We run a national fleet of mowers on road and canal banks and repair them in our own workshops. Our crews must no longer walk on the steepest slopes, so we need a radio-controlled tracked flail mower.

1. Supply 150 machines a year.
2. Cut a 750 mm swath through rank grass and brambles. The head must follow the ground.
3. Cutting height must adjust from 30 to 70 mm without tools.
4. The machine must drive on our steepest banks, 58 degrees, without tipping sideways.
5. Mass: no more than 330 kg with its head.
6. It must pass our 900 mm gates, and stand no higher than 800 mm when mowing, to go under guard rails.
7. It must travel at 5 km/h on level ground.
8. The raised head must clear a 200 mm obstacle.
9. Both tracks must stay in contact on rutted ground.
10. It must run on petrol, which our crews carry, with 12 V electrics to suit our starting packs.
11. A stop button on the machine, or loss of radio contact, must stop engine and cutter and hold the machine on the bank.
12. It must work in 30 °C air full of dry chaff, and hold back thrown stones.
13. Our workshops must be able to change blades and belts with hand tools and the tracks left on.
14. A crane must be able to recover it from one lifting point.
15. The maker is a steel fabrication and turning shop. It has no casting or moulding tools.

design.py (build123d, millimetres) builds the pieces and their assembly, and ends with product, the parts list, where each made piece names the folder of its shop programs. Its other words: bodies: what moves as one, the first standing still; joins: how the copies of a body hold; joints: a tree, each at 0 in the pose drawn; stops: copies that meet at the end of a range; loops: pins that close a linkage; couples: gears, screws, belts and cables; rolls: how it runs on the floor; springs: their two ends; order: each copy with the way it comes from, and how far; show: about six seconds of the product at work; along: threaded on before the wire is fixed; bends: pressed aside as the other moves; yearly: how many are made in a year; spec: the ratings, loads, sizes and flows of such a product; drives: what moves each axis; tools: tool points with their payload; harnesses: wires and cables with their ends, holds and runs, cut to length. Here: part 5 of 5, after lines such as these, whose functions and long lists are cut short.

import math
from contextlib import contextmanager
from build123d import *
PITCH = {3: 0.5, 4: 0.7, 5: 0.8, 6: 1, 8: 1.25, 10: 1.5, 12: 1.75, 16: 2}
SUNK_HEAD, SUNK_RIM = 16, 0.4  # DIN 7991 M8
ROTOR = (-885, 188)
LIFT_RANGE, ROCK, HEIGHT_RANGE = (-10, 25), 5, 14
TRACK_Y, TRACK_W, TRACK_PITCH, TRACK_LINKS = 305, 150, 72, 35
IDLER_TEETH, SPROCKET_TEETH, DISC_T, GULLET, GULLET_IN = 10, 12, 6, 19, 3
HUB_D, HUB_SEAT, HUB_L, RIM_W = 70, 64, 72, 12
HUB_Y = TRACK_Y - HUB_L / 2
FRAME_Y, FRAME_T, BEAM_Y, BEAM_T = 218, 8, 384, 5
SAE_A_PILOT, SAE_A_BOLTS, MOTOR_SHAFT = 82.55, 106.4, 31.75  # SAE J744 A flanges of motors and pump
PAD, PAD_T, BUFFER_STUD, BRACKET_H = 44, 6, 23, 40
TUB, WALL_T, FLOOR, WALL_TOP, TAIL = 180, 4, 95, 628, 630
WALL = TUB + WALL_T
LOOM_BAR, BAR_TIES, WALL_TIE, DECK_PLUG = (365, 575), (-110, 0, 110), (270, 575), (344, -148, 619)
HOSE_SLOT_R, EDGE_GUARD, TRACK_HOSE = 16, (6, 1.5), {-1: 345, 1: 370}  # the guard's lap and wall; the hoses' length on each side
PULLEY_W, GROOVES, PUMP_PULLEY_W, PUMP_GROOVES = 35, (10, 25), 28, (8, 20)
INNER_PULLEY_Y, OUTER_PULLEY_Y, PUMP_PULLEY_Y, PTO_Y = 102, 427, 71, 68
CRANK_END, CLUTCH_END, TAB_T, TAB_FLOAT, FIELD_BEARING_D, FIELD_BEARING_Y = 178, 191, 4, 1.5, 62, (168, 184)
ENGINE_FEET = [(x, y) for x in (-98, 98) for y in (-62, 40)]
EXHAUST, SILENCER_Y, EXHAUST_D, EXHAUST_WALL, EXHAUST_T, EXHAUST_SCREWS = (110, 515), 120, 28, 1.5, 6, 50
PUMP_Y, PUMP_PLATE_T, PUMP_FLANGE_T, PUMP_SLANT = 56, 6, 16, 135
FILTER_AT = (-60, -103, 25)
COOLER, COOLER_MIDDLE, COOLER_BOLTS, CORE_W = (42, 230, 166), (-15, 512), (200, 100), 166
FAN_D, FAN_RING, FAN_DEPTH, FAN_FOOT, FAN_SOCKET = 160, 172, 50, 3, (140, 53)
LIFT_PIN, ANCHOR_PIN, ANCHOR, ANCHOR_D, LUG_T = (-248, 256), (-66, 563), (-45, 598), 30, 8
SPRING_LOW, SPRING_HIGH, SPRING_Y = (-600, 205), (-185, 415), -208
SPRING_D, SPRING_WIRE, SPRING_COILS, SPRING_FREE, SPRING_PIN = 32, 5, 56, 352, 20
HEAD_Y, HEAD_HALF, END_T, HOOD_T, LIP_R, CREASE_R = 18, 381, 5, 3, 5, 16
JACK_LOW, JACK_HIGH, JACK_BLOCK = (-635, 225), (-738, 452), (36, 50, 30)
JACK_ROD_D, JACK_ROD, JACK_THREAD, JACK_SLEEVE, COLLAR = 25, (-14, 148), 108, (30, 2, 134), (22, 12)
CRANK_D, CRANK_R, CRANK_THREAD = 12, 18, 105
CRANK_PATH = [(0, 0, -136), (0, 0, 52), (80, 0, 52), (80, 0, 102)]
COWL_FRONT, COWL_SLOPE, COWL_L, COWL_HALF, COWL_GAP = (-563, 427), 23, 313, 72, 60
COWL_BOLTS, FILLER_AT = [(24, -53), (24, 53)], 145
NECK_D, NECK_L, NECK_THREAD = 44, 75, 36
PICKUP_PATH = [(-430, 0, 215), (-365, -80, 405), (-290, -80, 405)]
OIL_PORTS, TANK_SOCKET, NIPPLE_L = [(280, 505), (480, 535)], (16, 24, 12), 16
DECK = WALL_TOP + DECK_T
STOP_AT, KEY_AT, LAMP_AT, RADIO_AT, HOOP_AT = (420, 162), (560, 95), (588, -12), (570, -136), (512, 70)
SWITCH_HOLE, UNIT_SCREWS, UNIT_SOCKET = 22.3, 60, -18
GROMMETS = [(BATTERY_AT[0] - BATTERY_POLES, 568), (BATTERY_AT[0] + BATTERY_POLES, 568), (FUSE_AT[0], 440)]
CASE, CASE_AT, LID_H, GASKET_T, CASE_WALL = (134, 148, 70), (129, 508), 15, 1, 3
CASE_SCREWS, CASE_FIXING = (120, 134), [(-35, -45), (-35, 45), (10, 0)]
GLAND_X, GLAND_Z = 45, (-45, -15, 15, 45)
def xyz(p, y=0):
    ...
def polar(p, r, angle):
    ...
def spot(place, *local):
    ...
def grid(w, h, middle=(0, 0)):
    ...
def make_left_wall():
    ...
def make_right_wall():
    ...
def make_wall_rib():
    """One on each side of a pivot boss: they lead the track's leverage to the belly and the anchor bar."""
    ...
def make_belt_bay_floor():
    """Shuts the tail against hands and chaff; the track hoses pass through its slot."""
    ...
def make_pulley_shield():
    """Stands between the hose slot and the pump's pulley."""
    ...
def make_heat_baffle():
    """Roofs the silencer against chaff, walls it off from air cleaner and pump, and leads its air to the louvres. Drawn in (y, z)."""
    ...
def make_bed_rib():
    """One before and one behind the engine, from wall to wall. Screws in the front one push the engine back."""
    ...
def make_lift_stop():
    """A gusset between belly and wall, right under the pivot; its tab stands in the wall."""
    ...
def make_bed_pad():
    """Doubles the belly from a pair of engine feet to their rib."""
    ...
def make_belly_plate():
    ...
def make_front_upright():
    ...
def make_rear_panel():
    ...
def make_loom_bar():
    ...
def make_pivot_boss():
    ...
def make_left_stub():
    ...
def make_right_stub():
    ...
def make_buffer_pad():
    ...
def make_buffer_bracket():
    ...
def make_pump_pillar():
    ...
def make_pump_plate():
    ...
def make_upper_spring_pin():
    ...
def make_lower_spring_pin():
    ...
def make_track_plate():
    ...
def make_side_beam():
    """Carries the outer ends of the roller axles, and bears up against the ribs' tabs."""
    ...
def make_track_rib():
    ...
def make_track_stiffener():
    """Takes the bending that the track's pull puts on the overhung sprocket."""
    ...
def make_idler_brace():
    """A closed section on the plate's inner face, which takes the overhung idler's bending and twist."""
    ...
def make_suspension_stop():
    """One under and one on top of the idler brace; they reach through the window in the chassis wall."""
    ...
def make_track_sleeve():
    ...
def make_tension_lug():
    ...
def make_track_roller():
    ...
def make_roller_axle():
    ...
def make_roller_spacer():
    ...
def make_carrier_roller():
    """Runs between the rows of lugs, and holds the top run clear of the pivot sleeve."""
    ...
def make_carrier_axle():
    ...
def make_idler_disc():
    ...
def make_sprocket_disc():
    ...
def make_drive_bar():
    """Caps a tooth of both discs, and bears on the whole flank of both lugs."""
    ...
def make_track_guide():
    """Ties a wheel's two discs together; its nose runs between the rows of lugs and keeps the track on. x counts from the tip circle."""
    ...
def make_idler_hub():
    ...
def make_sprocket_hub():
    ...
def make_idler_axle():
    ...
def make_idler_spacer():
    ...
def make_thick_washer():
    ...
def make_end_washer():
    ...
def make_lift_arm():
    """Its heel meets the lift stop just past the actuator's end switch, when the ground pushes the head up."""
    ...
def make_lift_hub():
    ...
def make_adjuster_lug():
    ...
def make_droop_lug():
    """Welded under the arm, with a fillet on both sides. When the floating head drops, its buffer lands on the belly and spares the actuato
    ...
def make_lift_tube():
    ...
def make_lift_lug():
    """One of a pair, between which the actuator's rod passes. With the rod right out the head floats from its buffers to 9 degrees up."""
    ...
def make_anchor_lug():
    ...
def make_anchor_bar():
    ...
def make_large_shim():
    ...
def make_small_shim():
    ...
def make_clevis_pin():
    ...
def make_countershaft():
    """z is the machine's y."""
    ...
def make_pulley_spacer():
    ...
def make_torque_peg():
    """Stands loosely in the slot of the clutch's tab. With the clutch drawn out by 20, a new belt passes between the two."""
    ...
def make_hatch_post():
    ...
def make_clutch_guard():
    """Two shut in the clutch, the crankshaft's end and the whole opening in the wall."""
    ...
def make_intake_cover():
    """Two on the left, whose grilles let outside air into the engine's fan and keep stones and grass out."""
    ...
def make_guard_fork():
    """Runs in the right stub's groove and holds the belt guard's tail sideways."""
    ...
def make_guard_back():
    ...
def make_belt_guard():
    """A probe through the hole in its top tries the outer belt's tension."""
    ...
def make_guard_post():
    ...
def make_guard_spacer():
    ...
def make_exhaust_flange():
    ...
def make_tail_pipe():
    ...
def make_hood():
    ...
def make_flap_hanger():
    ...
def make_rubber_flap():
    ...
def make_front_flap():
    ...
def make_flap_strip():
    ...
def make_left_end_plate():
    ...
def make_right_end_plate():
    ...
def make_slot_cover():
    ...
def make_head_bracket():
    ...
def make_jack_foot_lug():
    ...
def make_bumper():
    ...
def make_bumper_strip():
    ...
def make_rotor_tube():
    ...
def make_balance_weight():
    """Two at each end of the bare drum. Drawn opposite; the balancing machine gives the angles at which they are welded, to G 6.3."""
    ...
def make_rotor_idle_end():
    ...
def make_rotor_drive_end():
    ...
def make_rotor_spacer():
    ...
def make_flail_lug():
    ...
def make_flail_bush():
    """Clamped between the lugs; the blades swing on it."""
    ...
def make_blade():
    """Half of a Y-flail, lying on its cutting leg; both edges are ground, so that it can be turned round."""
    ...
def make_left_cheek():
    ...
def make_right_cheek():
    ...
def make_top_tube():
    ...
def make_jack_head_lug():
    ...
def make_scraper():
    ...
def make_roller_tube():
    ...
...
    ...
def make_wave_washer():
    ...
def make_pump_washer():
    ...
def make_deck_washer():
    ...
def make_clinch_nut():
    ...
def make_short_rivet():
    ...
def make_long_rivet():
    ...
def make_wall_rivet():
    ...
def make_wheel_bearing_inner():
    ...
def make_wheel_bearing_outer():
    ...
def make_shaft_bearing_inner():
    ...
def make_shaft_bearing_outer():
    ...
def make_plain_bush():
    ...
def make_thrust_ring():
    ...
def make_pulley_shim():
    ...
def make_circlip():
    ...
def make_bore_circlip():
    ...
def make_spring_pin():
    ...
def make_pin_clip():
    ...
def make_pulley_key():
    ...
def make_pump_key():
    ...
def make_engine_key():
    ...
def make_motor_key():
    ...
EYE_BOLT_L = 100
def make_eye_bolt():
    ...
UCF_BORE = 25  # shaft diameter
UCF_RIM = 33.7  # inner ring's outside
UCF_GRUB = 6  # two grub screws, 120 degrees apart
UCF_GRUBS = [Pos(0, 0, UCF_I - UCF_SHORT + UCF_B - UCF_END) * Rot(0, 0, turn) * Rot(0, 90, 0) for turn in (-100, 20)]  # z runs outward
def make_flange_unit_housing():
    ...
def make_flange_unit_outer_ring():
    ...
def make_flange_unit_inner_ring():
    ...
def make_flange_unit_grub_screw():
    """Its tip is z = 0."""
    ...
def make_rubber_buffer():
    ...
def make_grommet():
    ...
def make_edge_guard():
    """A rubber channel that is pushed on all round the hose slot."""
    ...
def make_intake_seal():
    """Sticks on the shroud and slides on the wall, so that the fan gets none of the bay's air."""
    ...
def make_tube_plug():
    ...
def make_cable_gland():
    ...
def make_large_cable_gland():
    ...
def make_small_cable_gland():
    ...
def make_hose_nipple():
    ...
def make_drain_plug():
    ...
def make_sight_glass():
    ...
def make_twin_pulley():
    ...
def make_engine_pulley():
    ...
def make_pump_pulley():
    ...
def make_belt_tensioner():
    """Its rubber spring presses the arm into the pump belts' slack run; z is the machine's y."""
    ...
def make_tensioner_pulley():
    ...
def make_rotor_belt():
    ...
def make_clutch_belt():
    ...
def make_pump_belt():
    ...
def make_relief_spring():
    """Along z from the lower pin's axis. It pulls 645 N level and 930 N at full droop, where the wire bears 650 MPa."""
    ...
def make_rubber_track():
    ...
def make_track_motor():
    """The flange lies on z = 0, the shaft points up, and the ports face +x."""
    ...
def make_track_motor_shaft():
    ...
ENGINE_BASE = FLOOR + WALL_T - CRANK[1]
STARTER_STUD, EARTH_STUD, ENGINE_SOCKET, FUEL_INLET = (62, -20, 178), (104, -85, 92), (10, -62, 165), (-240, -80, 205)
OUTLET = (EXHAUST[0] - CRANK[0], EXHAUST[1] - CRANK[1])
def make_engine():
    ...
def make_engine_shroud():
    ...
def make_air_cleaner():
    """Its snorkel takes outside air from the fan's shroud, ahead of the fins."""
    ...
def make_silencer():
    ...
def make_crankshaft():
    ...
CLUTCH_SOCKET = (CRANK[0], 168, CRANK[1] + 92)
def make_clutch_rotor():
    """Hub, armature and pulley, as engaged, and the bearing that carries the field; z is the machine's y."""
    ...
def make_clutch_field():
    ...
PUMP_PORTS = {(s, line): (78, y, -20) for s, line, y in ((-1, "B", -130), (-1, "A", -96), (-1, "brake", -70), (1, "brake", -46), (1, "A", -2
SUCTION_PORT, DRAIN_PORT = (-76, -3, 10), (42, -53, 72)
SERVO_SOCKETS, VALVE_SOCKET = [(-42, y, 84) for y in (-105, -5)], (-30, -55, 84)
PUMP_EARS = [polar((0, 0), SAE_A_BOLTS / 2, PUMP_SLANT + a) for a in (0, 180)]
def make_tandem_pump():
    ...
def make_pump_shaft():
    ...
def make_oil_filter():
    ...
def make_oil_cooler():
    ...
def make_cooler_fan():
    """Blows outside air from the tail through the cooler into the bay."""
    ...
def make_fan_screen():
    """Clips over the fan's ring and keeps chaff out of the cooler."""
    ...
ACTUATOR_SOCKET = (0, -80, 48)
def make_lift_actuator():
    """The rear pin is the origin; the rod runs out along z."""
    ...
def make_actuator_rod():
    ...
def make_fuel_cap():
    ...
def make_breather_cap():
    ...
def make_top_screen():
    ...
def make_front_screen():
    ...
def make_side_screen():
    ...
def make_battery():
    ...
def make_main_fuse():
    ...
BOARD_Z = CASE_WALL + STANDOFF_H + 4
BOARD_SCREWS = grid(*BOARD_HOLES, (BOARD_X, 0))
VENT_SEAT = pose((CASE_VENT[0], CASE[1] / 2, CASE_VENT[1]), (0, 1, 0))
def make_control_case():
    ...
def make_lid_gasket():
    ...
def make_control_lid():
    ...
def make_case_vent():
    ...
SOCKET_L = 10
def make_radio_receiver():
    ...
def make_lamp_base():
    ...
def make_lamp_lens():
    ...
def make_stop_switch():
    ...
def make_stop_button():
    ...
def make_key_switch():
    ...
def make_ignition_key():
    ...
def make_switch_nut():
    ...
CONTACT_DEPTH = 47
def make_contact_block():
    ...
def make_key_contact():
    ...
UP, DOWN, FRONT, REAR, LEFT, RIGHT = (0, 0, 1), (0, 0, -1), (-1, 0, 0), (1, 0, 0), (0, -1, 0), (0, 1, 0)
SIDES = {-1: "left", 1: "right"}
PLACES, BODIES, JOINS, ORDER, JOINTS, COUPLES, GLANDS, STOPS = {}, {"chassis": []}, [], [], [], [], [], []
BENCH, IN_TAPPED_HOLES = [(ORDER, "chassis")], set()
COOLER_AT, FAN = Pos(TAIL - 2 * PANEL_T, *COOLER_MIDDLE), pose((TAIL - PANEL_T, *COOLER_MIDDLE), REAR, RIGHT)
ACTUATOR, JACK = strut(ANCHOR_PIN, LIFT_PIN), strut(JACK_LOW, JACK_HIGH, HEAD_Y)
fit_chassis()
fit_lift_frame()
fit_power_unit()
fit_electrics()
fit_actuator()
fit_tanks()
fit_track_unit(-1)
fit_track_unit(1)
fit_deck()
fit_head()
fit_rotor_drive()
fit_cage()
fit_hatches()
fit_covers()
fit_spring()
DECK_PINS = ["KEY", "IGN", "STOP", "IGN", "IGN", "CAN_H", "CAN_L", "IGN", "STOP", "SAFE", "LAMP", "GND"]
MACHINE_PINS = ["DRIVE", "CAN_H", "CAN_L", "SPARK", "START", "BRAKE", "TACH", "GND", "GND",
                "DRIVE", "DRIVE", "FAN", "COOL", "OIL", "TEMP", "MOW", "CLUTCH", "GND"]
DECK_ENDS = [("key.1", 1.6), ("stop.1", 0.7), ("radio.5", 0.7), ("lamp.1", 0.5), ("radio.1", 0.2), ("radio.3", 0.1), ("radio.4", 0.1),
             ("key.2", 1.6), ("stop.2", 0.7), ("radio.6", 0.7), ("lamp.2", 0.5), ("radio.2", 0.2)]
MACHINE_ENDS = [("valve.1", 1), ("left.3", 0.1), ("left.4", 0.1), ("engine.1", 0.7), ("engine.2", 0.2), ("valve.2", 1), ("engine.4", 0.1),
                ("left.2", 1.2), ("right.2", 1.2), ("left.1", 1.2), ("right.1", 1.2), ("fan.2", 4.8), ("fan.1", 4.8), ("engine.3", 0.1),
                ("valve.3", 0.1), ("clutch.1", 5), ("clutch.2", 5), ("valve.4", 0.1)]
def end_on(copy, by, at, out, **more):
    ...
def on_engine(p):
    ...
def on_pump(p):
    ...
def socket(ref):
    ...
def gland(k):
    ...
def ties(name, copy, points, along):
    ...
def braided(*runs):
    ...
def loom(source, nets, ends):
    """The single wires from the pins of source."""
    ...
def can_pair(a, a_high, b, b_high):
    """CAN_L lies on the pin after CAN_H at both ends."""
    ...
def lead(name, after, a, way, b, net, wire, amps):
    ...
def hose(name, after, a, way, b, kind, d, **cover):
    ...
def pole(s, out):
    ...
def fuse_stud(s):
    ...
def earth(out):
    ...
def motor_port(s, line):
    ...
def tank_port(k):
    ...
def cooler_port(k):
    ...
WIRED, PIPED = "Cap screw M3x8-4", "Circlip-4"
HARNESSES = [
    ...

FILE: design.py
    lead("Fuse lead", WIRED, pole(-1, FRONT), [76], fuse_stud(1), "B+", "6 mm2 red", 19),
    {"name": "Supply", "after": WIRED,
     "ends": {"board": {**socket("J1"), "fitted_in_place": True}, "fuse": fuse_stud(-1), "earth": earth(REAR)},
     "holds": {"gland": gland(1), "fork": {"at": (222, -135, 452), "along": REAR}},
     "runs": [["board", 98, "gland", 71, "fork", 120, xyz(GROMMETS[2], -TUB), "fuse"], ["fork", 225, (345, -105, 390), "earth"]],
     "wires": [["BAT", "board.2", "fuse.1", "AWG12 silicone red", 19], ["GND", "board.1", "earth.1", "AWG12 silicone black", 19]]},
    {"name": "Lift lead", "after": "Pin clip-2",
     "ends": {"board": {**socket("J4"), "fitted_in_place": True},
              "lift": end_on("Lift actuator-1", "Superseal 2", spot(ACTUATOR, *ACTUATOR_SOCKET), LEFT, row=REAR)},
     "holds": {"gland": gland(2)},
     "runs": [["board", 80, "gland"], {"via": ["gland", 315, (50, -156, 500), "lift"], "cover": "sleeve"}],
     "wires": [["LIFT_A", "board.1", "lift.1", "AWG16 silicone red", 11], ["LIFT_B", "board.2", "lift.2", "AWG16 silicone blue", 11]]},
    {"name": "Machine loom", "after": WIRED,
     "ends": {"board": {**socket("J3"), "fitted_in_place": True},
              "engine": end_on("Engine-1", "Superseal 4", on_engine(ENGINE_SOCKET), UP, row=RIGHT),
              "clutch": end_on("Clutch field-1", "Superseal 2", CLUTCH_SOCKET, UP, row=REAR),
              "left": end_on("Tandem pump-1", "Deutsch 6", on_pump(SERVO_SOCKETS[0]), FRONT, row=RIGHT),
              "right": end_on("Tandem pump-1", "Deutsch 4", on_pump(SERVO_SOCKETS[1]), FRONT, row=RIGHT, keyed="key A"),
              "valve": end_on("Tandem pump-1", "Deutsch 4", on_pump(VALVE_SOCKET), FRONT, row=RIGHT, keyed="key B"),
              "fan": end_on("Cooler fan-1", "Deutsch 2", spot(FAN, *FAN_SOCKET, -SOCKET_L), FRONT, row=RIGHT, after="Cooler fan-1")},
     "holds": {"gland": gland(3), "fork": {"at": (225, -125, 535), "along": REAR},
               **ties("bar", "Loom bar-1", [(LOOM_BAR[0], y, LOOM_BAR[1] - 5.5) for y in BAR_TIES], RIGHT)},
     "runs": [["board", 92, "gland"],
              *braided(["gland", 80, "fork", 170, "bar 1", 115, "bar 2", 115, "bar 3", 320, "clutch"], ["fork", 135, "engine"],
                       ["bar 1", 100, "left"], ["bar 1", 110, "valve"], ["bar 2", 100, "right"], ["bar 3", 265, "fan"])],
     "wires": loom("board", MACHINE_PINS, MACHINE_ENDS), "cables": [can_pair("board", 2, "left", 3), can_pair("left", 5, "right", 3)]},
    {"name": "Deck lead", "after": WIRED,
     "ends": {"board": {**socket("J2"), "fitted_in_place": True},
              "plug": end_on("Deck-1", "Deutsch 12", DECK_PLUG, FRONT, row=RIGHT, mates="Deck loom.plug", after="@deck")},
     "holds": {"gland": gland(4), **ties("wall", "Left wall-1", [xyz(WALL_TIE, 5 - TUB)], REAR)},
     "runs": [["board", 92, "gland"], *braided(["gland", 120, "wall 1", 85, "plug"])],
     "wires": loom("board", DECK_PINS, [(f"plug.{k}", amps) for k, (_, amps) in enumerate(DECK_ENDS, 1)]),
     "cables": [can_pair("board", 6, "plug", 6)]},
    # The deck is wired on the bench, and comes off at one plug by its front edge
    {"name": "Deck loom", "after": "Cap screw M5x12-5",
     "ends": {"plug": end_on("Deck-1", "Deutsch 12", DECK_PLUG, REAR, row=RIGHT, mates="Deck lead.plug"),
              **{name: end_on(contact, "ferrule", (*p, DECK - CONTACT_DEPTH), DOWN, row=REAR, pitch=14)
                 for name, contact, p in (("stop", "Contact block-1", STOP_AT), ("key", "Key contact-1", KEY_AT))},
              "radio": end_on("Radio receiver-1", "Deutsch 6", (RADIO_AT[0] + UNIT_SOCKET, RADIO_AT[1], DECK - SOCKET_L), DOWN, row=RIGHT),
              "lamp": end_on("Lamp base-1", "Superseal 2", (LAMP_AT[0] + UNIT_SOCKET, LAMP_AT[1], DECK - SOCKET_L), DOWN, row=RIGHT)},
     "holds": {"fork": {"at": (472, -135, 608), "along": (1, 1, 0)}, **ties("edge", "Deck-1", [(*PLUG_TIE, WALL_TOP - 5)], REAR),
               **ties("deck", "Deck-1", [(*p, WALL_TOP - 4) for p in DECK_TIES], RIGHT)},
     "runs": [*braided(["plug", 65, "edge 1", 53, "fork", 75, "deck 1", 105, "deck 2"], ["fork", 100, "radio"]),
              ["deck 1", 130, "lamp"], ["deck 2", 135, "key"], ["deck 2", 75, "deck 3", 125, "stop"]],
     "wires": loom("plug", DECK_PINS, DECK_ENDS), "cables": [can_pair("plug", 6, "radio", 3)]},
    *[hose(f"{SIDES[s].title()} track hose {line}", PIPED, ("Tandem pump-1", on_pump(port), REAR), [TRACK_HOSE[s]], motor_port(s, line),
           *(("hydraulic hose DN5 1SC, 250 bar", 10) if line == "brake" else ("hydraulic hose DN10 1SC, 180 bar", 15)), cover="sleeve")
      for (s, line), port in PUMP_PORTS.items()],
    hose("Suction hose", PIPED, tank_port(0), [248], ("Tandem pump-1", on_pump(SUCTION_PORT), FRONT), "oil suction hose 18x12", 18),
    hose("Drain hose", PIPED, ("Tandem pump-1", on_pump(DRAIN_PORT), UP), [142], cooler_port(0), "oil hose 14x10", 14),
    hose("Return hose", PIPED, cooler_port(1), [135], tank_port(1), "oil hose 14x10", 14),
    hose("Fuel hose", PIPED, ("Fuel pickup-1", PICKUP_PATH[-1], REAR), [275], ("Engine-1", on_engine(FUEL_INLET), FRONT), "fuel hose 13x7.5", 13),
]


# ---- Parts list

STEEL, SHEET, STAINLESS = "structural steel S355", "steel DC01", "stainless steel 304"
RED, BLACK, GREY, ZINC = "#b5122e paint", "#22252b paint", "#bfc0bb paint", "zinc steel"
MADE = {
    (STEEL, BLACK): ["Left wall", "Right wall", "Belly plate", "Front upright", "Rear panel", "Loom bar", "Pivot boss", "Buffer bracket",
                     "Pump pillar", "Upper spring pin",
                     "Battery shelf", "Battery stop", "Battery strap", "Battery post", "Filler neck", "Cowl post", "Tank socket", "Fuel pickup",
                     "Key guard",
                     "Wall rib", "Belt bay floor", "Bed rib", "Bed pad", "Hatch post", "Torque peg", "Suction pipe", "Return pipe", "Deck",
                     "Guard back", "Pulley shield", "Lift stop"],
    (STEEL, "#6d6f6e paint"): ["Track plate", "Track rib", "Track stiffener", "Idler brace", "Track sleeve", "Tension lug", "Buffer pad", "Lift arm",
                               "Lift hub", "Lift tube", "Lift lug", "Adjuster lug", "Lower spring pin", "Suspension stop", "Droop lug"],
    (STEEL, GREY): ["Side beam", "Idler disc", "Idler hub", "Sprocket disc", "Sprocket hub", "Drive bar", "Track guide", "Anchor bar", "Anchor lug"],
    (STEEL, ZINC): ["End washer", "Thick washer", "Roller spacer", "Idler spacer", "Pump plate", "Rotor spacer", "Jack rod", "Jack block",
                    "Jack sleeve", "Jack collar", "Height crank", "Pulley spacer"],
    (STEEL, RED): ["Hood", "Left end plate", "Right end plate", "Head bracket", "Jack foot lug", "Guard spacer", "Flap hanger", "Bumper",
                   "Bumper strip", "Left cheek", "Right cheek",
                   "Top tube", "Jack head lug", "Guard post", "Guard fork", "Slot cover"],
    (STEEL, "black paint"): ["Rotor tube", "Rotor idle end", "Rotor drive end", "Flail lug", "Balance weight", "Roller tube", "Roller end", "Flap strip"],
    ("steel C45", ZINC): ["Left stub", "Right stub", "Countershaft", "Roller axle", "Carrier axle", "Roller pin", "Pivot bush", "Height bush",
                          "Clevis pin"],
    ("wear steel 450 HB", RED): ["Scraper"],
    ("alloy steel 42CrMo4", "black paint"): ["Blade"],
    ("alloy steel 42CrMo4", "blackened steel"): ["Flail bush"],
    ("alloy steel 42CrMo4", ZINC): ["Idler axle"],
    (SHEET, BLACK): ["Fuel tank shell", "Fuel tank side", "Fuel tank back", "Oil tank shell", "Oil tank end", "Oil tank back", "Oil weir",
                     "Battery box side", "Clutch guard", "Intake cover"],
    (SHEET, RED): ["Belt guard"],
    (STEEL, "#c9cccd paint"): ["Lower rail", "Top rail", "Side post", "Rear post", "Cross bar", "Lifting eye", "Front foot", "Left front foot", "Rear foot",
                               "Rail collar"],
    (STAINLESS, "stainless steel"): ["Cover clip", "Exhaust flange", "Tail pipe", "Large shim", "Small shim"],
    ("aluminium 5052-H32", BLACK): ["Engine cover", "Tank cowl", "Battery cover"],
    ("aluminium 5052-H32", "aluminium"): ["Screen frame", "Heat baffle"],
    ("acetal (POM)", "#4a3b33 plastic"): ["Track roller", "Carrier roller"],
    ("rubber NR", "black rubber"): ["Rubber flap", "Front flap"],
    ("FR4", "green"): ["Controller board"],
}


def thread(male, d, a, b, pitch=None):
    """a, b: the thread's ends, as points or as heights on the z axis."""
    a, b = ((0, 0, p) if isinstance(p, (int, float)) else p for p in (a, b))
    return {"male": male, "d": d, "pitch": pitch or PITCH[d], "from": a, "to": b}


def bought(name, material, finish, grams, *threads, **more):
    return {"bought": name, "material": material, "finish": finish, "grams": grams, **({"threads": threads} if threads else {}), **more}


PLANNED = {"Height crank": {"threads": [thread(True, CRANK_D, CRANK_PATH[0][2], CRANK_PATH[0][2] + CRANK_THREAD)]},
           "Jack rod": {"threads": [thread(False, CRANK_D, JACK_ROD[1], JACK_ROD[1] - JACK_THREAD)]}}
ENGINE = "petrol engine 440 cc, 11 kW at 3600 rpm, shaft 25.4 mm, 12 V starter and 20 A charging coil, long oil filler with dipstick"
CLUTCH = "electromagnetic clutch-brake 12 V 50 W, 140 Nm, twin SPA 112"
TANDEM = ("tandem variable piston pump 2 x 7 cc, 140 bar, SAE A, charge pump, towing bypass, 12 V swash-plate servos with CAN termination, "
          "12 V brake valve and oil temperature sensor")
MOTOR = "hydraulic orbital wheel motor 200 cc, 380 Nm, SAE A, with spring-applied brake, release port and towing release screw"
JOCKEY_UNIT = "rubber-sprung belt tensioner size 18, arm 100, with twin SPZ 85 idler on sealed bearings"
LINEAR = "electric linear actuator 12 V 14 A, 4000 N, 16 mm/s, stroke 150, load-holding brake, adjustable end switches"
FLANGE_UNIT = "square flanged ball bearing FYJ 25 TF with two M6 grub screws, shaft 25, bolts 70 apart"
STOP, KEY = "emergency stop button 22 mm, 40 mm head, twist release", "panel key switch 22 mm, 2 positions, maintained"
LAMP = "LED warning lamp 12 V 6 W"
BLOWER = "axial blowing fan 160 mm with grille and clip-on chaff screen, 12 V 48 W, 400 m3/h, IP68"
FASTENERS = {"Bolt": "ISO4017", "Button screw": "ISO7380", "Cap screw": "ISO4762", "Lock nut": "ISO7040", "Nut": "ISO4032", "Washer": "ISO7089"}
BOUGHT = {
    **{name: {"bought": f"{FASTENERS[kind]} {size}" + (" with locking patch" if name in IN_TAPPED_HOLES else ""), "finish": ZINC}
       for name in PLACES for kind, _, size in [name.rpartition(" ")] if kind in FASTENERS},
    **{f"{use} bearing {part}": bought(f"sealed ball bearing {size}", "bearing steel 100Cr6", "bright steel", share * grams)
       for use, size, grams in (("Wheel", "6204-2RS, anti-creep type", 108), ("Shaft", "6005-2RS C3", 80))
       for part, share in (("inner", 0.25), ("outer", 0.75))},
    **{f"Sunk screw M8x{length}": bought(f"countersunk socket screw DIN 7991 M8 x {length}, 10.9{patch}", "steel", ZINC, grams,
                                         thread(True, 8, -4, SUNK_RIM - length))
       for length, grams, patch in ((16, 7.7, ", with locking patch"), (20, 9, ", with locking patch"), (25, 10.6, ""))},
    "Twin pulley": bought("V-belt pulley SPA 140 x 2 with taper bush 2012, bore 25", "cast iron", "blackened steel", 2700),
    "Engine pulley": bought("V-belt pulley SPZ 100 x 2 with taper bush 1610, bore 25.4", "cast iron", "blackened steel", 1250),
    "Pump pulley": bought("V-belt pulley SPZ 100 x 2 with taper bush 1610, bore 19.05", "cast iron", "blackened steel", 1300),
    "Belt tensioner": bought(JOCKEY_UNIT, "steel", "dark grey paint", 600, thread(False, 10, TUB, TUB - 20)),
    "Tensioner pulley": bought(JOCKEY_UNIT, "steel", ZINC, 700),
    "Height washer": bought("large washer ISO 7093 M8 x 24", "steel", ZINC, 6),
    "Large washer": bought("large washer ISO 7093 M10 x 30", "steel", ZINC, 12),
    "Wedge washer": bought("wedge-locking washer pair M6, DIN 25201, 6.5 x 10.8 x 2.2, A4", "stainless steel 316", "stainless steel", 0.9),
    "Cap screw M6x16": {"bought": "ISO4762 M6x16 A2 stainless", "finish": "stainless steel"},
    "Bonded seal": bought("bonded seal M5, 5.7 x 9 x 1, nitrile", "rubber NBR on a steel ring", ZINC, 0.25),
    "Exhaust gasket": bought("silencer outlet gasket, 1 mm", "graphite on steel", "dark grey", 4),
    "Foam pad": bought("self-adhesive foam pad 56 x 30 x 6", "EPDM foam", "black rubber", 1.5),
    "Pump washer": bought("large washer M5 x 25", "steel", ZINC, 5.5),
    "Deck washer": bought("large washer M6 x 24", "steel", ZINC, 5),
    "Wave washer": bought("wave spring washer, form B, 13 x 24 x 1.2, free height 2.5", "spring steel", "blackened spring steel", 3),
    "Clinch nut": {"bought": "CLINCH M6"},
    "Pin clip": {"bought": "DIN6799 9"},
    "Spring pin": bought("spring pin ISO 8752 4 x 20", "spring steel", "blackened steel", 1.2),
    "Short rivet": bought("sealed blind rivet 4 x 8, black dome head", "aluminium", "black paint", 0.6, set=True),
    "Long rivet": bought("sealed blind rivet 4 x 9.5, dome head", "aluminium", "aluminium", 0.7, set=True),
    "Wall rivet": bought("sealed blind rivet 4 x 11, black dome head", "aluminium", "black paint", 0.8, set=True),
    "Plain bush": bought("wrapped composite bush 60 x 65 x 30", "mild steel strip with sintered bronze and PTFE lining", "tin-plated steel", 110),
    "Thrust ring": bought("shim ring DIN 988 60 x 75 x 2", "steel", ZINC, 25),
    "Pulley shim": bought("shim ring 25 x 31 x 3", "steel", ZINC, 6),
    "Circlip": bought("shaft circlip DIN 471 60 x 2, groove 57 x 2.15", "spring steel", "blackened spring steel", 13.3, flexible=True),
    "Bore circlip": bought("bore circlip DIN 472 47 x 1.75, groove 49.5 x 1.85", "spring steel", "blackened spring steel", 7.5, flexible=True),
    "Pulley key": bought("parallel key DIN6885 A 8 x 7 x 28, steel C45", "steel C45", "bright steel", 12),
    "Pump key": bought("parallel key 4.76 x 4.76 x 25", "steel C45", "bright steel", 4),
    "Engine key": bought("parallel key 6.35 x 6.35 x 90", "steel C45", "bright steel", 28),
    "Motor key": bought("parallel key 7.94 x 7.94 x 50", "steel C45", "bright steel", 24),

    "Eye bolt": bought(f"eye bolt DIN 444 M12 x {EYE_BOLT_L}", "steel", ZINC, 110, thread(True, 12, (20, 0, 0), (EYE_BOLT_L, 0, 0))),
    "Flange unit housing": bought(FLANGE_UNIT, "cast iron", "green paint", 640),
    "Flange unit outer ring": bought(FLANGE_UNIT, "bearing steel 100Cr6 with rubber seals", "bright steel", 105),
    "Flange unit inner ring": bought(FLANGE_UNIT, "bearing steel 100Cr6", "bright steel", 86,
                                     *[thread(False, UCF_GRUB, spot(p, 0, 0, UCF_RIM / 2), spot(p, 0, 0, UCF_BORE / 2), 0.75) for p in UCF_GRUBS]),
    "Flange unit grub screw": bought(FLANGE_UNIT, "steel", "blackened steel", 0.9, thread(True, UCF_GRUB, UCF_GRUB, 0, 0.75)),
    "Rubber buffer": bought("rubber buffer 40 x 40, 70 Shore A, with M8 stud", "rubber", "black rubber", 85, thread(True, 8, 0, BUFFER_STUD)),
    "Grommet": bought("rubber grommet for a 20 mm hole, 20 x 14, 4 mm panel", "rubber", "black rubber", 2.5, flexible=True),
    "Edge guard": bought("push-on rubber edge guard 5 x 7.5 for 2 mm sheet, 565 long", "rubber EPDM", "black rubber", 17, flexible=True),
    "Intake seal": bought("self-adhesive foam sealing strip 20 x 20, 715 long", "EPDM foam", "black rubber", 37),
    "Cable gland": bought("cable gland M20 x 1.5 with O-ring, for 7 to 11 mm", "PA6", "black plastic", 10, thread(True, 20, 0, -8, 1.5)),
    "Large cable gland": bought("cable gland M20 x 1.5 with O-ring, for 9 to 13 mm", "PA6", "black plastic", 10, thread(True, 20, 0, -8, 1.5)),
    "Small cable gland": bought("cable gland M20 x 1.5 with O-ring and reducing seal, for 4 to 7 mm", "PA6", "black plastic", 10,
                                thread(True, 20, 0, -8, 1.5)),
    "Hose nipple": bought("hose union M16 x 1.5 with seal", "steel", ZINC, 45, thread(True, TANK_SOCKET[0], 0, -11, 1.5)),
    "Drain plug": bought("screw plug DIN 908 M16 x 1.5 with seal", "steel", ZINC, 28, thread(True, TANK_SOCKET[0], 0, -11, 1.5)),
    "Sight glass": bought("oil level eye M16 x 1.5 with seal", "aluminium", "aluminium", 10, thread(True, TANK_SOCKET[0], 0, -9, 1.5)),
    "Rotor belt": bought("V-belt XPA 2150", "rubber", "black rubber", 240, flexible=True),
    "Clutch belt": bought("V-belt XPA 882", "rubber", "black rubber", 100, flexible=True),
    "Pump belt": bought("V-belt XPZ 950", "rubber", "black rubber", 62, flexible=True),
    "Relief spring": bought(f"tension spring {SPRING_WIRE} x {SPRING_D}, free length {SPRING_FREE}, 5.7 N/mm, with screwed-in eye plugs", "spring steel",
                            "black paint", 1010),
    "Rubber track": bought("rubber track belt 150 x 72 x 35, steel cords", "rubber", "black rubber", 13000, flexible=True),
    "Track motor": bought(MOTOR, "cast iron", "black paint", 8200,
                          *[thread(False, 12, (*p, 0), (*p, -20)) for p in (polar((0, 0), SAE_A_BOLTS / 2, 90 * k) for k in range(4))]),
    "Track motor shaft": bought(MOTOR, "steel", "steel", 900, thread(False, 10, HUB_Y - FRAME_Y + HUB_L - 1, HUB_Y - FRAME_Y + HUB_L - 26)),
    "Engine": bought(ENGINE, "cast aluminium", "aluminium", 28000,
                     *[thread(False, 10, (x, y, ENGINE_BASE), (x, y, ENGINE_BASE + 23)) for x, y in ENGINE_FEET]),
    "Engine shroud": bought(ENGINE, "pressed steel", "black paint", 2500),
    "Air cleaner": bought(ENGINE, "PP", "black plastic", 800),
    "Silencer": bought(ENGINE, "steel", "dark grey paint", 2600,
                       *[thread(False, 6, (x, SILENCER_Y, OUTLET[1]), (x, SILENCER_Y - 12, OUTLET[1]))
                         for x in (OUTLET[0] - EXHAUST_SCREWS / 2, OUTLET[0] + EXHAUST_SCREWS / 2)]),
    "Crankshaft": bought(ENGINE, "forged steel", "steel", 650, thread(False, 10, CRANK_END, CRANK_END - 25)),
    "Clutch field": bought(CLUTCH, "steel", ZINC, 1900),
    "Clutch rotor": bought(CLUTCH, "steel", "steel", 2900),
    "Tandem pump": bought(TANDEM, "cast aluminium", "dark grey paint", 8500,
                          *[thread(False, 10, xyz(p, PUMP_Y), xyz(p, PUMP_Y - PUMP_FLANGE_T))
                            for p in PUMP_EARS], thread(True, 20, FILTER_AT, (FILTER_AT[0] - 12, *FILTER_AT[1:]), 1.5)),
    "Pump shaft": bought(TANDEM, "steel", "steel", 100, thread(False, 5, PUMP_PULLEY_Y + PUMP_PULLEY_W - 0.5, PUMP_PULLEY_Y + PUMP_PULLEY_W - 13.5)),
    "Oil filter": bought("spin-on oil filter 10 um, M20 x 1.5", "steel", "white paint", 300, thread(False, 20, 0, 14, 1.5)),
    "Oil cooler": bought("bar-and-plate oil cooler 230 x 166 x 42, 40 W/K at 400 m3/h", "aluminium", "aluminium", 1700,
                         *[thread(False, 6, (0, y, z), (-14, y, z)) for y, z in grid(*COOLER_BOLTS)]),
    "Cooler fan": bought(BLOWER, "PA6", "black plastic", 850),
    "Fan screen": bought(BLOWER, "PA6", "black plastic", 30),
    "Lift actuator": bought(LINEAR, "aluminium", "aluminium", 2600),
    "Actuator rod": bought(LINEAR, "stainless steel", "chrome", 600),
    "Fuel cap": bought("vented fuel cap M36 x 2 with seal and roll-over valve", "PA6", "black plastic", 90, thread(True, NECK_THREAD, 0, -14, 2)),
    "Breather cap": bought("oil filler breather M36 x 2 with seal and 0.35 bar valve", "PA6", "black plastic", 30,
                           thread(True, NECK_THREAD, 0, -14, 2)),
    "Top screen": bought("stainless air screen mesh, cut to 220 x 386", "stainless steel", "#55595f paint", 200),
    "Front screen": bought("stainless air screen mesh, cut to 148 x 410", "stainless steel", "#8e908f paint", 140),
    "Side screen": bought("stainless air screen mesh, cut to 108 x 256", "stainless steel", "black paint", 65),
    "Battery": bought("sealed lead-acid starter battery 12 V 18 Ah, M6 studs", "ABS", "dark grey plastic", 5600),
    "Main fuse": bought("MIDI fuse 30 A 32 V in its holder", "PA6", "black plastic", 35),
    "Control case": bought("die-cast enclosure 134 x 148 x 86 with clip-in hinges, IP66", "aluminium", "#b4b6b4 paint", 520,
                           *[thread(False, 4, (*p, CASE[2]), (*p, CASE[2] - 14)) for p in grid(*CASE_SCREWS)],
                           *[thread(False, 3, (*p, BOARD_Z), (*p, BOARD_Z - 9)) for p in BOARD_SCREWS],
                           *[thread(False, 20, (GLAND_X, y, 0), (GLAND_X, y, CASE_WALL), 1.5) for y in GLAND_Z],
                           thread(False, 12, spot(VENT_SEAT), spot(VENT_SEAT, 0, 0, -CASE_WALL), 1.5)),
    "Case vent": bought("membrane vent M12 x 1.5 with O-ring, IP68", "PA6", "black plastic", 6, thread(True, 12, 0, -6, 1.5)),
    "Lid gasket": bought("lid gasket for the 134 x 148 enclosure, 1.3 mm, squeezed to 1", "rubber EPDM", "black rubber", 2),
    "Tube plug": bought("ribbed end plug for tube 32 x 3", "LDPE", "#b5122e plastic", 5),
    "Control lid": bought("lid for the 134 x 148 enclosure", "aluminium", "#b4b6b4 paint", 225),
    "Radio receiver": bought("radio remote control receiver 2.4 GHz, 12 V, terminated CAN and safety contact", "PC", "#dcdedc plastic", 220,
                             *[thread(False, 5, (0, y, 0), (0, y, 12)) for y in (-UNIT_SCREWS / 2, UNIT_SCREWS / 2)]),
    "Lamp base": bought(LAMP, "PC", "black plastic", 110, *[thread(False, 5, (0, y, 0), (0, y, 12)) for y in (-UNIT_SCREWS / 2, UNIT_SCREWS / 2)]),
    "Lamp lens": bought(LAMP, "PC", "#b80f2c plastic", 60),
    "Stop switch": bought(STOP, "PA6", "black plastic", 14, thread(True, 22, -0.5, -13, 1.5)),
    "Stop button": bought(STOP, "PA6", "red plastic", 14),
    "Key switch": bought(KEY, "PA6", "yellow plastic", 14, thread(True, 22, -0.5, -13, 1.5)),
    "Ignition key": bought(KEY, "zinc alloy", "black plastic", 24),
    "Switch nut": bought("ring nut M22 x 1.5 for panel switches", "PA6", "grey plastic", 4, thread(False, 22, 0, 6, 1.5)),
    "Contact block": bought("clip-on contact block 10 A, normally closed, positive opening, for 22 mm panel switches", "PA6", "grey plastic", 28),
    "Key contact": bought("clip-on contact block 10 A, normally open, for 22 mm panel switches", "PA6", "grey plastic", 28),
}


if __name__ == "__main__":
    assembly = Compound(children=[
        PLACES["Belly plate"][0] * make_belly_plate(),  # Belly plate-1
        PLACES["Front upright"][0] * make_front_upright(),  # Front upright-1
        *(PLACES["Bed pad"] * make_bed_pad()),  # Bed pad
        *(PLACES["Bed rib"] * make_bed_rib()),  # Bed rib
        *(PLACES["Lift stop"] * make_lift_stop()),  # Lift stop
        PLACES["Left wall"][0] * make_left_wall(),  # Left wall-1
        *(PLACES["Pivot boss"] * make_pivot_boss()),  # Pivot boss
        *(PLACES["Wall rib"] * make_wall_rib()),  # Wall rib
        *(PLACES["Buffer bracket"] * make_buffer_bracket()),  # Buffer bracket
        *(PLACES["Hatch post"] * make_hatch_post()),  # Hatch post
        PLACES["Upper spring pin"][0] * make_upper_spring_pin(),  # Upper spring pin-1
        PLACES["Battery shelf"][0] * make_battery_shelf(),  # Battery shelf-1
        PLACES["Battery stop"][0] * make_battery_stop(),  # Battery stop-1
        *(PLACES["Battery box side"] * make_battery_box_side()),  # Battery box side
        *(PLACES["Battery post"] * make_battery_post()),  # Battery post
        PLACES["Right wall"][0] * make_right_wall(),  # Right wall-1
        *(PLACES["Pump pillar"] * make_pump_pillar()),  # Pump pillar
        PLACES["Torque peg"][0] * make_torque_peg(),  # Torque peg-1
        PLACES["Belt bay floor"][0] * make_belt_bay_floor(),  # Belt bay floor-1
        PLACES["Pulley shield"][0] * make_pulley_shield(),  # Pulley shield-1
        PLACES["Rear panel"][0] * make_rear_panel(),  # Rear panel-1
        PLACES["Loom bar"][0] * make_loom_bar(),  # Loom bar-1
        *(PLACES["Clinch nut"] * make_clinch_nut()),  # Clinch nut
        PLACES["Edge guard"][0] * make_edge_guard(),  # Edge guard-1
        PLACES["Side screen"][0] * make_side_screen(),  # Side screen-1
        *(PLACES["Wall rivet"] * make_wall_rivet()),  # Wall rivet
        PLACES["Lift tube"][0] * make_lift_tube(),  # Lift tube-1
        *(PLACES["Lift lug"] * make_lift_lug()),  # Lift lug
        *(PLACES["Lift arm"] * make_lift_arm()),  # Lift arm
        *(PLACES["Lift hub"] * make_lift_hub()),  # Lift hub
        *(PLACES["Adjuster lug"] * make_adjuster_lug()),  # Adjuster lug
        *(PLACES["Droop lug"] * make_droop_lug()),  # Droop lug
        PLACES["Lower spring pin"][0] * make_lower_spring_pin(),  # Lower spring pin-1
        *(PLACES["Plain bush"] * make_plain_bush()),  # Plain bush
        PLACES["Left stub"][0] * make_left_stub(),  # Left stub-1
        *(PLACES["Sunk screw M8x20"] * make_sunk_screw(20)),  # Sunk screw M8x20
        *(PLACES["Thrust ring"] * make_thrust_ring()),  # Thrust ring
        *(PLACES["Circlip"] * make_circlip()),  # Circlip
        *(PLACES["Rubber buffer"] * make_rubber_buffer()),  # Rubber buffer
        *(PLACES["Lock nut M8"] * make_lock_nut(8)),  # Lock nut M8
        PLACES["Right stub"][0] * make_right_stub(),  # Right stub-1
        PLACES["Countershaft"][0] * make_countershaft(),  # Countershaft-1
        *(PLACES["Shaft bearing inner"] * make_shaft_bearing_inner()),  # Shaft bearing inner
        *(PLACES["Shaft bearing outer"] * make_shaft_bearing_outer()),  # Shaft bearing outer
        PLACES["Bore circlip"][0] * make_bore_circlip(),  # Bore circlip-1
        PLACES["Pulley spacer"][0] * make_pulley_spacer(),  # Pulley spacer-1
        PLACES["Pulley shim"][0] * make_pulley_shim(),  # Pulley shim-1
        *(PLACES["Pulley key"] * make_pulley_key()),  # Pulley key
        *(PLACES["Twin pulley"] * make_twin_pulley()),  # Twin pulley
        *(PLACES["Thick washer"] * make_thick_washer()),  # Thick washer
        *(PLACES["Bolt M8x20"] * make_bolt(8, 20)),  # Bolt M8x20
        *(PLACES["Nut M10"] * make_nut(10)),  # Nut M10
        *(PLACES["Bolt M10x60"] * make_bolt(10, 60)),  # Bolt M10x60
        PLACES["Engine"][0] * make_engine(),  # Engine-1
        PLACES["Engine shroud"][0] * make_engine_shroud(),  # Engine shroud-1
        PLACES["Air cleaner"][0] * make_air_cleaner(),  # Air cleaner-1
        PLACES["Silencer"][0] * make_silencer(),  # Silencer-1
        PLACES["Crankshaft"][0] * make_crankshaft(),  # Crankshaft-1
        PLACES["Intake seal"][0] * make_intake_seal(),  # Intake seal-1
        PLACES["Engine key"][0] * make_engine_key(),  # Engine key-1
        PLACES["Engine pulley"][0] * make_engine_pulley(),  # Engine pulley-1
        *(PLACES["Large washer"] * make_large_washer()),  # Large washer
        *(PLACES["Bolt M10x30"] * make_bolt(10, 30)),  # Bolt M10x30
        PLACES["Exhaust gasket"][0] * make_exhaust_gasket(),  # Exhaust gasket-1
        PLACES["Exhaust flange"][0] * make_exhaust_flange(),  # Exhaust flange-1
        PLACES["Tail pipe"][0] * make_tail_pipe(),  # Tail pipe-1
        *(PLACES["Wedge washer"] * make_wedge_washer()),  # Wedge washer
        *(PLACES["Cap screw M6x16"] * make_cap_screw(6, 16)),  # Cap screw M6x16
        PLACES["Heat baffle"][0] * make_heat_baffle(),  # Heat baffle-1
        *(PLACES["Cap screw M5x16"] * make_cap_screw(5, 16)),  # Cap screw M5x16
        *(PLACES["Lock nut M5"] * make_lock_nut(5)),  # Lock nut M5
        PLACES["Belt tensioner"][0] * make_belt_tensioner(),  # Belt tensioner-1
        PLACES["Tensioner pulley"][0] * make_tensioner_pulley(),  # Tensioner pulley-1
        PLACES["Washer M10"][0] * make_washer(10),  # Washer M10-1
        *(PLACES["Bolt M10x20"] * make_bolt(10, 20)),  # Bolt M10x20
        PLACES["Tandem pump"][0] * make_tandem_pump(),  # Tandem pump-1
        PLACES["Pump shaft"][0] * make_pump_shaft(),  # Pump shaft-1
        PLACES["Pump plate"][0] * make_pump_plate(),  # Pump plate-1
        PLACES["Pump key"][0] * make_pump_key(),  # Pump key-1
        PLACES["Pump pulley"][0] * make_pump_pulley(),  # Pump pulley-1
        PLACES["Pump washer"][0] * make_pump_washer(),  # Pump washer-1
        *(PLACES["Cap screw M5x12"] * make_cap_screw(5, 12)),  # Cap screw M5x12
        *(PLACES["Bolt M10x25"] * make_bolt(10, 25)),  # Bolt M10x25
        *(PLACES["Pump belt"] * make_pump_belt()),  # Pump belt
        PLACES["Oil filter"][0] * make_oil_filter(),  # Oil filter-1
        PLACES["Clutch field"][0] * make_clutch_field(),  # Clutch field-1
        PLACES["Clutch rotor"][0] * make_clutch_rotor(),  # Clutch rotor-1
        *(PLACES["End washer"] * make_end_washer()),  # End washer
        *(PLACES["Bolt M10x35"] * make_bolt(10, 35)),  # Bolt M10x35
        *(PLACES["Clutch belt"] * make_clutch_belt()),  # Clutch belt
        *(PLACES["Intake cover"] * make_intake_cover()),  # Intake cover
        *(PLACES["Button screw M8x12"] * make_button_screw(8, 12)),  # Button screw M8x12
        *(PLACES["Clutch guard"] * make_clutch_guard()),  # Clutch guard
        *(PLACES["Grommet"] * make_grommet()),  # Grommet
        PLACES["Main fuse"][0] * make_main_fuse(),  # Main fuse-1
        *(PLACES["Foam pad"] * make_foam_pad()),  # Foam pad
        PLACES["Battery"][0] * make_battery(),  # Battery-1
        PLACES["Battery strap"][0] * make_battery_strap(),  # Battery strap-1
        PLACES["Control case"][0] * make_control_case(),  # Control case-1
        PLACES["Case vent"][0] * make_case_vent(),  # Case vent-1
        *(PLACES["Cable gland"] * make_cable_gland()),  # Cable gland
        PLACES["Small cable gland"][0] * make_small_cable_gland(),  # Small cable gland-1
        PLACES["Large cable gland"][0] * make_large_cable_gland(),  # Large cable gland-1
        *(PLACES["Bonded seal"] * make_bonded_seal()),  # Bonded seal
        PLACES["Controller board"][0] * make_controller_board(),  # Controller board-1
        *(PLACES["Cap screw M3x8"] * make_cap_screw(3, 8)),  # Cap screw M3x8
        PLACES["Anchor bar"][0] * make_anchor_bar(),  # Anchor bar-1
        PLACES["Anchor lug"][0] * make_anchor_lug(),  # Anchor lug-1
        *(PLACES["Large shim"] * make_large_shim()),  # Large shim
        *(PLACES["Bolt M12x25"] * make_bolt(12, 25)),  # Bolt M12x25
        PLACES["Lift actuator"][0] * make_lift_actuator(),  # Lift actuator-1
        PLACES["Actuator rod"][0] * make_actuator_rod(),  # Actuator rod-1
        *(PLACES["Clevis pin"] * make_clevis_pin()),  # Clevis pin
        *(PLACES["Pin clip"] * make_pin_clip()),  # Pin clip
        PLACES["Fuel tank back"][0] * make_fuel_tank_back(),  # Fuel tank back-1
        PLACES["Fuel pickup"][0] * make_fuel_pickup(),  # Fuel pickup-1
        PLACES["Fuel tank shell"][0] * make_fuel_tank_shell(),  # Fuel tank shell-1
        *(PLACES["Fuel tank side"] * make_fuel_tank_side()),  # Fuel tank side
        *(PLACES["Filler neck"] * make_filler_neck()),  # Filler neck
        *(PLACES["Cowl post"] * make_cowl_post()),  # Cowl post
        PLACES["Oil tank back"][0] * make_oil_tank_back(),  # Oil tank back-1
        *(PLACES["Tank socket"] * make_tank_socket()),  # Tank socket
        PLACES["Suction pipe"][0] * make_suction_pipe(),  # Suction pipe-1
        PLACES["Return pipe"][0] * make_return_pipe(),  # Return pipe-1
        PLACES["Oil weir"][0] * make_oil_weir(),  # Oil weir-1
        PLACES["Oil tank shell"][0] * make_oil_tank_shell(),  # Oil tank shell-1
        *(PLACES["Oil tank end"] * make_oil_tank_end()),  # Oil tank end
        *(PLACES["Hose nipple"] * make_hose_nipple()),  # Hose nipple
        PLACES["Drain plug"][0] * make_drain_plug(),  # Drain plug-1
        PLACES["Sight glass"][0] * make_sight_glass(),  # Sight glass-1
        PLACES["Oil cooler"][0] * make_oil_cooler(),  # Oil cooler-1
        PLACES["Cooler fan"][0] * make_cooler_fan(),  # Cooler fan-1
        PLACES["Fan screen"][0] * make_fan_screen(),  # Fan screen-1
        *(PLACES["Button screw M6x16"] * make_button_screw(6, 16)),  # Button screw M6x16
        *(PLACES["Track plate"] * make_track_plate()),  # Track plate
        *(PLACES["Track sleeve"] * make_track_sleeve()),  # Track sleeve
        *(PLACES["Track rib"] * make_track_rib()),  # Track rib
        *(PLACES["Track stiffener"] * make_track_stiffener()),  # Track stiffener
        *(PLACES["Idler brace"] * make_idler_brace()),  # Idler brace
        *(PLACES["Suspension stop"] * make_suspension_stop()),  # Suspension stop
        *(PLACES["Tension lug"] * make_tension_lug()),  # Tension lug
        *(PLACES["Buffer pad"] * make_buffer_pad()),  # Buffer pad
        *(PLACES["Track roller"] * make_track_roller()),  # Track roller
        *(PLACES["Roller axle"] * make_roller_axle()),  # Roller axle
        *(PLACES["Wheel bearing inner"] * make_wheel_bearing_inner()),  # Wheel bearing inner
        *(PLACES["Wheel bearing outer"] * make_wheel_bearing_outer()),  # Wheel bearing outer
        *(PLACES["Roller spacer"] * make_roller_spacer()),  # Roller spacer
        *(PLACES["Carrier roller"] * make_carrier_roller()),  # Carrier roller
        *(PLACES["Carrier axle"] * make_carrier_axle()),  # Carrier axle
        *(PLACES["Idler hub"] * make_idler_hub()),  # Idler hub
        *(PLACES["Idler disc"] * make_idler_disc()),  # Idler disc
        *(PLACES["Track guide"] * make_track_guide()),  # Track guide
        *(PLACES["Idler spacer"] * make_idler_spacer()),  # Idler spacer
        *(PLACES["Idler axle"] * make_idler_axle()),  # Idler axle
        *(PLACES["Washer M16"] * make_washer(16)),  # Washer M16
        *(PLACES["Bolt M16x30"] * make_bolt(16, 30)),  # Bolt M16x30
        *(PLACES["Nut M12"] * make_nut(12)),  # Nut M12
        *(PLACES["Bolt M12x60"] * make_bolt(12, 60)),  # Bolt M12x60
        *(PLACES["Track motor"] * make_track_motor()),  # Track motor
        *(PLACES["Track motor shaft"] * make_track_motor_shaft()),  # Track motor shaft
        *(PLACES["Motor key"] * make_motor_key()),  # Motor key
        *(PLACES["Sprocket hub"] * make_sprocket_hub()),  # Sprocket hub
        *(PLACES["Sprocket disc"] * make_sprocket_disc()),  # Sprocket disc
        *(PLACES["Drive bar"] * make_drive_bar()),  # Drive bar
        *(PLACES["Rubber track"] * make_rubber_track()),  # Rubber track
        *(PLACES["Side beam"] * make_side_beam()),  # Side beam
        *(PLACES["Button screw M10x25"] * make_button_screw(10, 25)),  # Button screw M10x25
        PLACES["Deck"][0] * make_deck(),  # Deck-1
        PLACES["Key guard"][0] * make_key_guard(),  # Key guard-1
        PLACES["Stop switch"][0] * make_stop_switch(),  # Stop switch-1
        PLACES["Stop button"][0] * make_stop_button(),  # Stop button-1
        *(PLACES["Switch nut"] * make_switch_nut()),  # Switch nut
        PLACES["Contact block"][0] * make_contact_block(),  # Contact block-1
        PLACES["Key switch"][0] * make_key_switch(),  # Key switch-1
        PLACES["Ignition key"][0] * make_ignition_key(),  # Ignition key-1
        PLACES["Key contact"][0] * make_key_contact(),  # Key contact-1
        PLACES["Radio receiver"][0] * make_radio_receiver(),  # Radio receiver-1
        PLACES["Lamp base"][0] * make_lamp_base(),  # Lamp base-1
        PLACES["Lamp lens"][0] * make_lamp_lens(),  # Lamp lens-1
        *(PLACES["Deck washer"] * make_deck_washer()),  # Deck washer
        *(PLACES["Button screw M6x12"] * make_button_screw(6, 12)),  # Button screw M6x12
        PLACES["Breather cap"][0] * make_breather_cap(),  # Breather cap-1
        PLACES["Hood"][0] * make_hood(),  # Hood-1
        PLACES["Left end plate"][0] * make_left_end_plate(),  # Left end plate-1
        *(PLACES["Head bracket"] * make_head_bracket()),  # Head bracket
        *(PLACES["Jack foot lug"] * make_jack_foot_lug()),  # Jack foot lug
        PLACES["Right end plate"][0] * make_right_end_plate(),  # Right end plate-1
        *(PLACES["Guard spacer"] * make_guard_spacer()),  # Guard spacer
        PLACES["Rotor tube"][0] * make_rotor_tube(),  # Rotor tube-1
        PLACES["Rotor idle end"][0] * make_rotor_idle_end(),  # Rotor idle end-1
        PLACES["Rotor drive end"][0] * make_rotor_drive_end(),  # Rotor drive end-1
        *(PLACES["Flail lug"] * make_flail_lug()),  # Flail lug
        *(PLACES["Flail bush"] * make_flail_bush()),  # Flail bush
        *(PLACES["Blade"] * make_blade()),  # Blade
        *(PLACES["Lock nut M10"] * make_lock_nut(10)),  # Lock nut M10
        *(PLACES["Balance weight"] * make_balance_weight()),  # Balance weight
        *(PLACES["Flange unit housing"] * make_flange_unit_housing()),  # Flange unit housing
        *(PLACES["Flange unit outer ring"] * make_flange_unit_outer_ring()),  # Flange unit outer ring
        *(PLACES["Flange unit inner ring"] * make_flange_unit_inner_ring()),  # Flange unit inner ring
        *(PLACES["Flange unit grub screw"] * make_flange_unit_grub_screw()),  # Flange unit grub screw
        PLACES["Slot cover"][0] * make_slot_cover(),  # Slot cover-1
        *(PLACES["Button screw M10x35"] * make_button_screw(10, 35)),  # Button screw M10x35
        PLACES["Flap hanger"][0] * make_flap_hanger(),  # Flap hanger-1
        PLACES["Rubber flap"][0] * make_rubber_flap(),  # Rubber flap-1
        *(PLACES["Flap strip"] * make_flap_strip()),  # Flap strip
        *(PLACES["Button screw M8x25"] * make_button_screw(8, 25)),  # Button screw M8x25
        *(PLACES["Button screw M8x20"] * make_button_screw(8, 20)),  # Button screw M8x20
        PLACES["Front flap"][0] * make_front_flap(),  # Front flap-1
        PLACES["Bumper"][0] * make_bumper(),  # Bumper-1
        *(PLACES["Bumper strip"] * make_bumper_strip()),  # Bumper strip
        *(PLACES["Tube plug"] * make_tube_plug()),  # Tube plug
        PLACES["Top tube"][0] * make_top_tube(),  # Top tube-1
        *(PLACES["Jack head lug"] * make_jack_head_lug()),  # Jack head lug
        PLACES["Left cheek"][0] * make_left_cheek(),  # Left cheek-1
        PLACES["Right cheek"][0] * make_right_cheek(),  # Right cheek-1
        PLACES["Scraper"][0] * make_scraper(),  # Scraper-1
        PLACES["Roller tube"][0] * make_roller_tube(),  # Roller tube-1
        *(PLACES["Roller end"] * make_roller_end()),  # Roller end
        *(PLACES["Roller pin"] * make_roller_pin()),  # Roller pin
        *(PLACES["Sunk screw M8x25"] * make_sunk_screw(25)),  # Sunk screw M8x25
        *(PLACES["Washer M8"] * make_washer(8)),  # Washer M8
        *(PLACES["Height bush"] * make_height_bush()),  # Height bush
        *(PLACES["Height washer"] * make_height_washer()),  # Height washer
        *(PLACES["Pivot bush"] * make_pivot_bush()),  # Pivot bush
        PLACES["Jack block"][0] * make_jack_block(),  # Jack block-1
        PLACES["Jack sleeve"][0] * make_jack_sleeve(),  # Jack sleeve-1
        PLACES["Wave washer"][0] * make_wave_washer(),  # Wave washer-1
        *(PLACES["Jack collar"] * make_jack_collar()),  # Jack collar
        PLACES["Height crank"][0] * make_height_crank(),  # Height crank-1
        *(PLACES["Spring pin"] * make_spring_pin()),  # Spring pin
        PLACES["Jack rod"][0] * make_jack_rod(),  # Jack rod-1
        *(PLACES["Eye bolt"] * make_eye_bolt()),  # Eye bolt
        *(PLACES["Washer M12"] * make_washer(12)),  # Washer M12
        *(PLACES["Bolt M12x40"] * make_bolt(12, 40)),  # Bolt M12x40
        *(PLACES["Lock nut M12"] * make_lock_nut(12)),  # Lock nut M12
        *(PLACES["Bolt M12x55"] * make_bolt(12, 55)),  # Bolt M12x55
        PLACES["Guard fork"][0] * make_guard_fork(),  # Guard fork-1
        PLACES["Guard back"][0] * make_guard_back(),  # Guard back-1
        *(PLACES["Guard post"] * make_guard_post()),  # Guard post
        *(PLACES["Button screw M8x16"] * make_button_screw(8, 16)),  # Button screw M8x16
        PLACES["Rotor spacer"][0] * make_rotor_spacer(),  # Rotor spacer-1
        *(PLACES["Rotor belt"] * make_rotor_belt()),  # Rotor belt
        PLACES["Belt guard"][0] * make_belt_guard(),  # Belt guard-1
        PLACES["Lower rail"][0] * make_lower_rail(),  # Lower rail-1
        *(PLACES["Rail collar"] * make_rail_collar()),  # Rail collar
        PLACES["Left front foot"][0] * make_left_front_foot(),  # Left front foot-1
        *(PLACES["Rear foot"] * make_rear_foot()),  # Rear foot
        PLACES["Front foot"][0] * make_front_foot(),  # Front foot-1
        *(PLACES["Rear post"] * make_rear_post()),  # Rear post
        *(PLACES["Side post"] * make_side_post()),  # Side post
        PLACES["Top rail"][0] * make_top_rail(),  # Top rail-1
        PLACES["Cross bar"][0] * make_cross_bar(),  # Cross bar-1
        PLACES["Lifting eye"][0] * make_lifting_eye(),  # Lifting eye-1
        *(PLACES["Small shim"] * make_small_shim()),  # Small shim
        *(PLACES["Sunk screw M8x16"] * make_sunk_screw(16)),  # Sunk screw M8x16
        *(PLACES["Nut M8"] * make_nut(8)),  # Nut M8
        PLACES["Lid gasket"][0] * make_lid_gasket(),  # Lid gasket-1
        PLACES["Control lid"][0] * make_control_lid(),  # Control lid-1
        *(PLACES["Cap screw M4x20"] * make_cap_screw(4, 20)),  # Cap screw M4x20
        PLACES["Battery cover"][0] * make_battery_cover(),  # Battery cover-1
        PLACES["Engine cover"][0] * make_engine_cover(),  # Engine cover-1
        PLACES["Top screen"][0] * make_top_screen(),  # Top screen-1
        *(PLACES["Short rivet"] * make_short_rivet()),  # Short rivet
        PLACES["Front screen"][0] * make_front_screen(),  # Front screen-1
        PLACES["Screen frame"][0] * make_screen_frame(),  # Screen frame-1
        *(PLACES["Long rivet"] * make_long_rivet()),  # Long rivet
        *(PLACES["Cover clip"] * make_cover_clip()),  # Cover clip
        PLACES["Tank cowl"][0] * make_tank_cowl(),  # Tank cowl-1
        *(PLACES["Bolt M8x16"] * make_bolt(8, 16)),  # Bolt M8x16
        PLACES["Fuel cap"][0] * make_fuel_cap(),  # Fuel cap-1
        PLACES["Relief spring"][0] * make_relief_spring(),  # Relief spring-1
    ])

product = {
    "name": "Radio-controlled tracked flail mower",
    "yearly": 150,
    "pieces": {**{name: {"folder": name.lower().replace(" ", "_"), "material": material, "finish": finish, **PLANNED.get(name, {})}
                  for (material, finish), names in MADE.items() for name in names}, **BOUGHT},
    "bodies": BODIES,
    "joins": JOINS,
    "joints": JOINTS,
    "loops": [{"between": ["actuator rod", "head"], "at": xyz(LIFT_PIN), "axis": RIGHT},
              {"between": ["jack rod", "head"], "at": xyz(JACK_LOW, HEAD_Y), "axis": RIGHT}],
    "stops": [{"joint": "cutting height", "at": at, "between": ["Left cheek-1", "Pivot bush-1"]} for at in (0, HEIGHT_RANGE)] + STOPS,
    "couples": COUPLES,
    "rolls": {"along": FRONT, "wheels": [["ground roller", "Roller tube-1"]]},
    "springs": [{"copy": "Relief spring-1", "from": ["chassis", xyz(SPRING_HIGH, SPRING_Y)], "to": ["head", xyz(SPRING_LOW, SPRING_Y)]}],

    "bends": [[f"Rubber buffer-{k}", "Belly plate-1"] for k in (1, 2)] + [[f"Rubber buffer-{k + 2}", f"Buffer pad-{k}"] for k in range(1, 5)],
    # Tracks: 200 cc at 80 bar, 140 at the relief valves. Lift: 4000 N on a lever of 205 to 225. Rotor: 29 Nm through 112 : 140.
    "drives": [*[{"joint": f"{side} sprocket", "by": [f"Track motor-{k}", f"Track motor shaft-{k}"], "rated": 220, "peak": 380, "speed": 696,
                  "brake": True} for k, side in enumerate(SIDES.values(), 1)],
               {"joint": "lift", "by": ["Lift actuator-1", "Actuator rod-1"], "rated": 820, "peak": 820, "speed": 4.1, "brake": True},
               {"joint": "rotor", "by": ["Engine-1", "Crankshaft-1"], "rated": 36, "peak": 38, "speed": 17280, "brake": True}],
    "tools": [{"on": "Rotor tube-1", "at": xyz(ROTOR, HEAD_Y), "payload_kg": 0}],
    "harnesses": HARNESSES,
    "order": ORDER,
    "show": [{"move": {"lift": 22}, "seconds": 1.5},
             {"move": {"lift": 0, "rotor": 720}, "seconds": 1.5},
             {"move": {"rotor": 2880, "left sprocket": -360, "right sprocket": -360, "roll": SPROCKET_TEETH * TRACK_PITCH}, "seconds": 3,
              "steady": True}],
    "spec": {"grams": 330000, "volts": 12, "size": [None, 886, None],
             "work": [{"drive": "actuator rod", "by": "motor", "out": "lift", "travel": LIFT_RANGE[1] - LIFT_RANGE[0], "rated": 4000}],
             "flows": [{"of": "petrol", "in": spot(COWL, FILLER_AT, 0, -COWL_GAP / 2), "out": spot(Pos(PICKUP_PATH[-1]), -3), "bore": 5},
                       {"of": "oil", "in": xyz(OIL_PORTS[1], WALL + 6), "out": xyz(OIL_PORTS[0], WALL + 8), "bore": 10}],
             "loads": [{"on": "Lifting eye-1", "newtons": 3700, "way": UP}, {"joint": "left sprocket", "newton_metres": 380},
                       {"joint": "rotor", "newton_metres": 38}]},
}
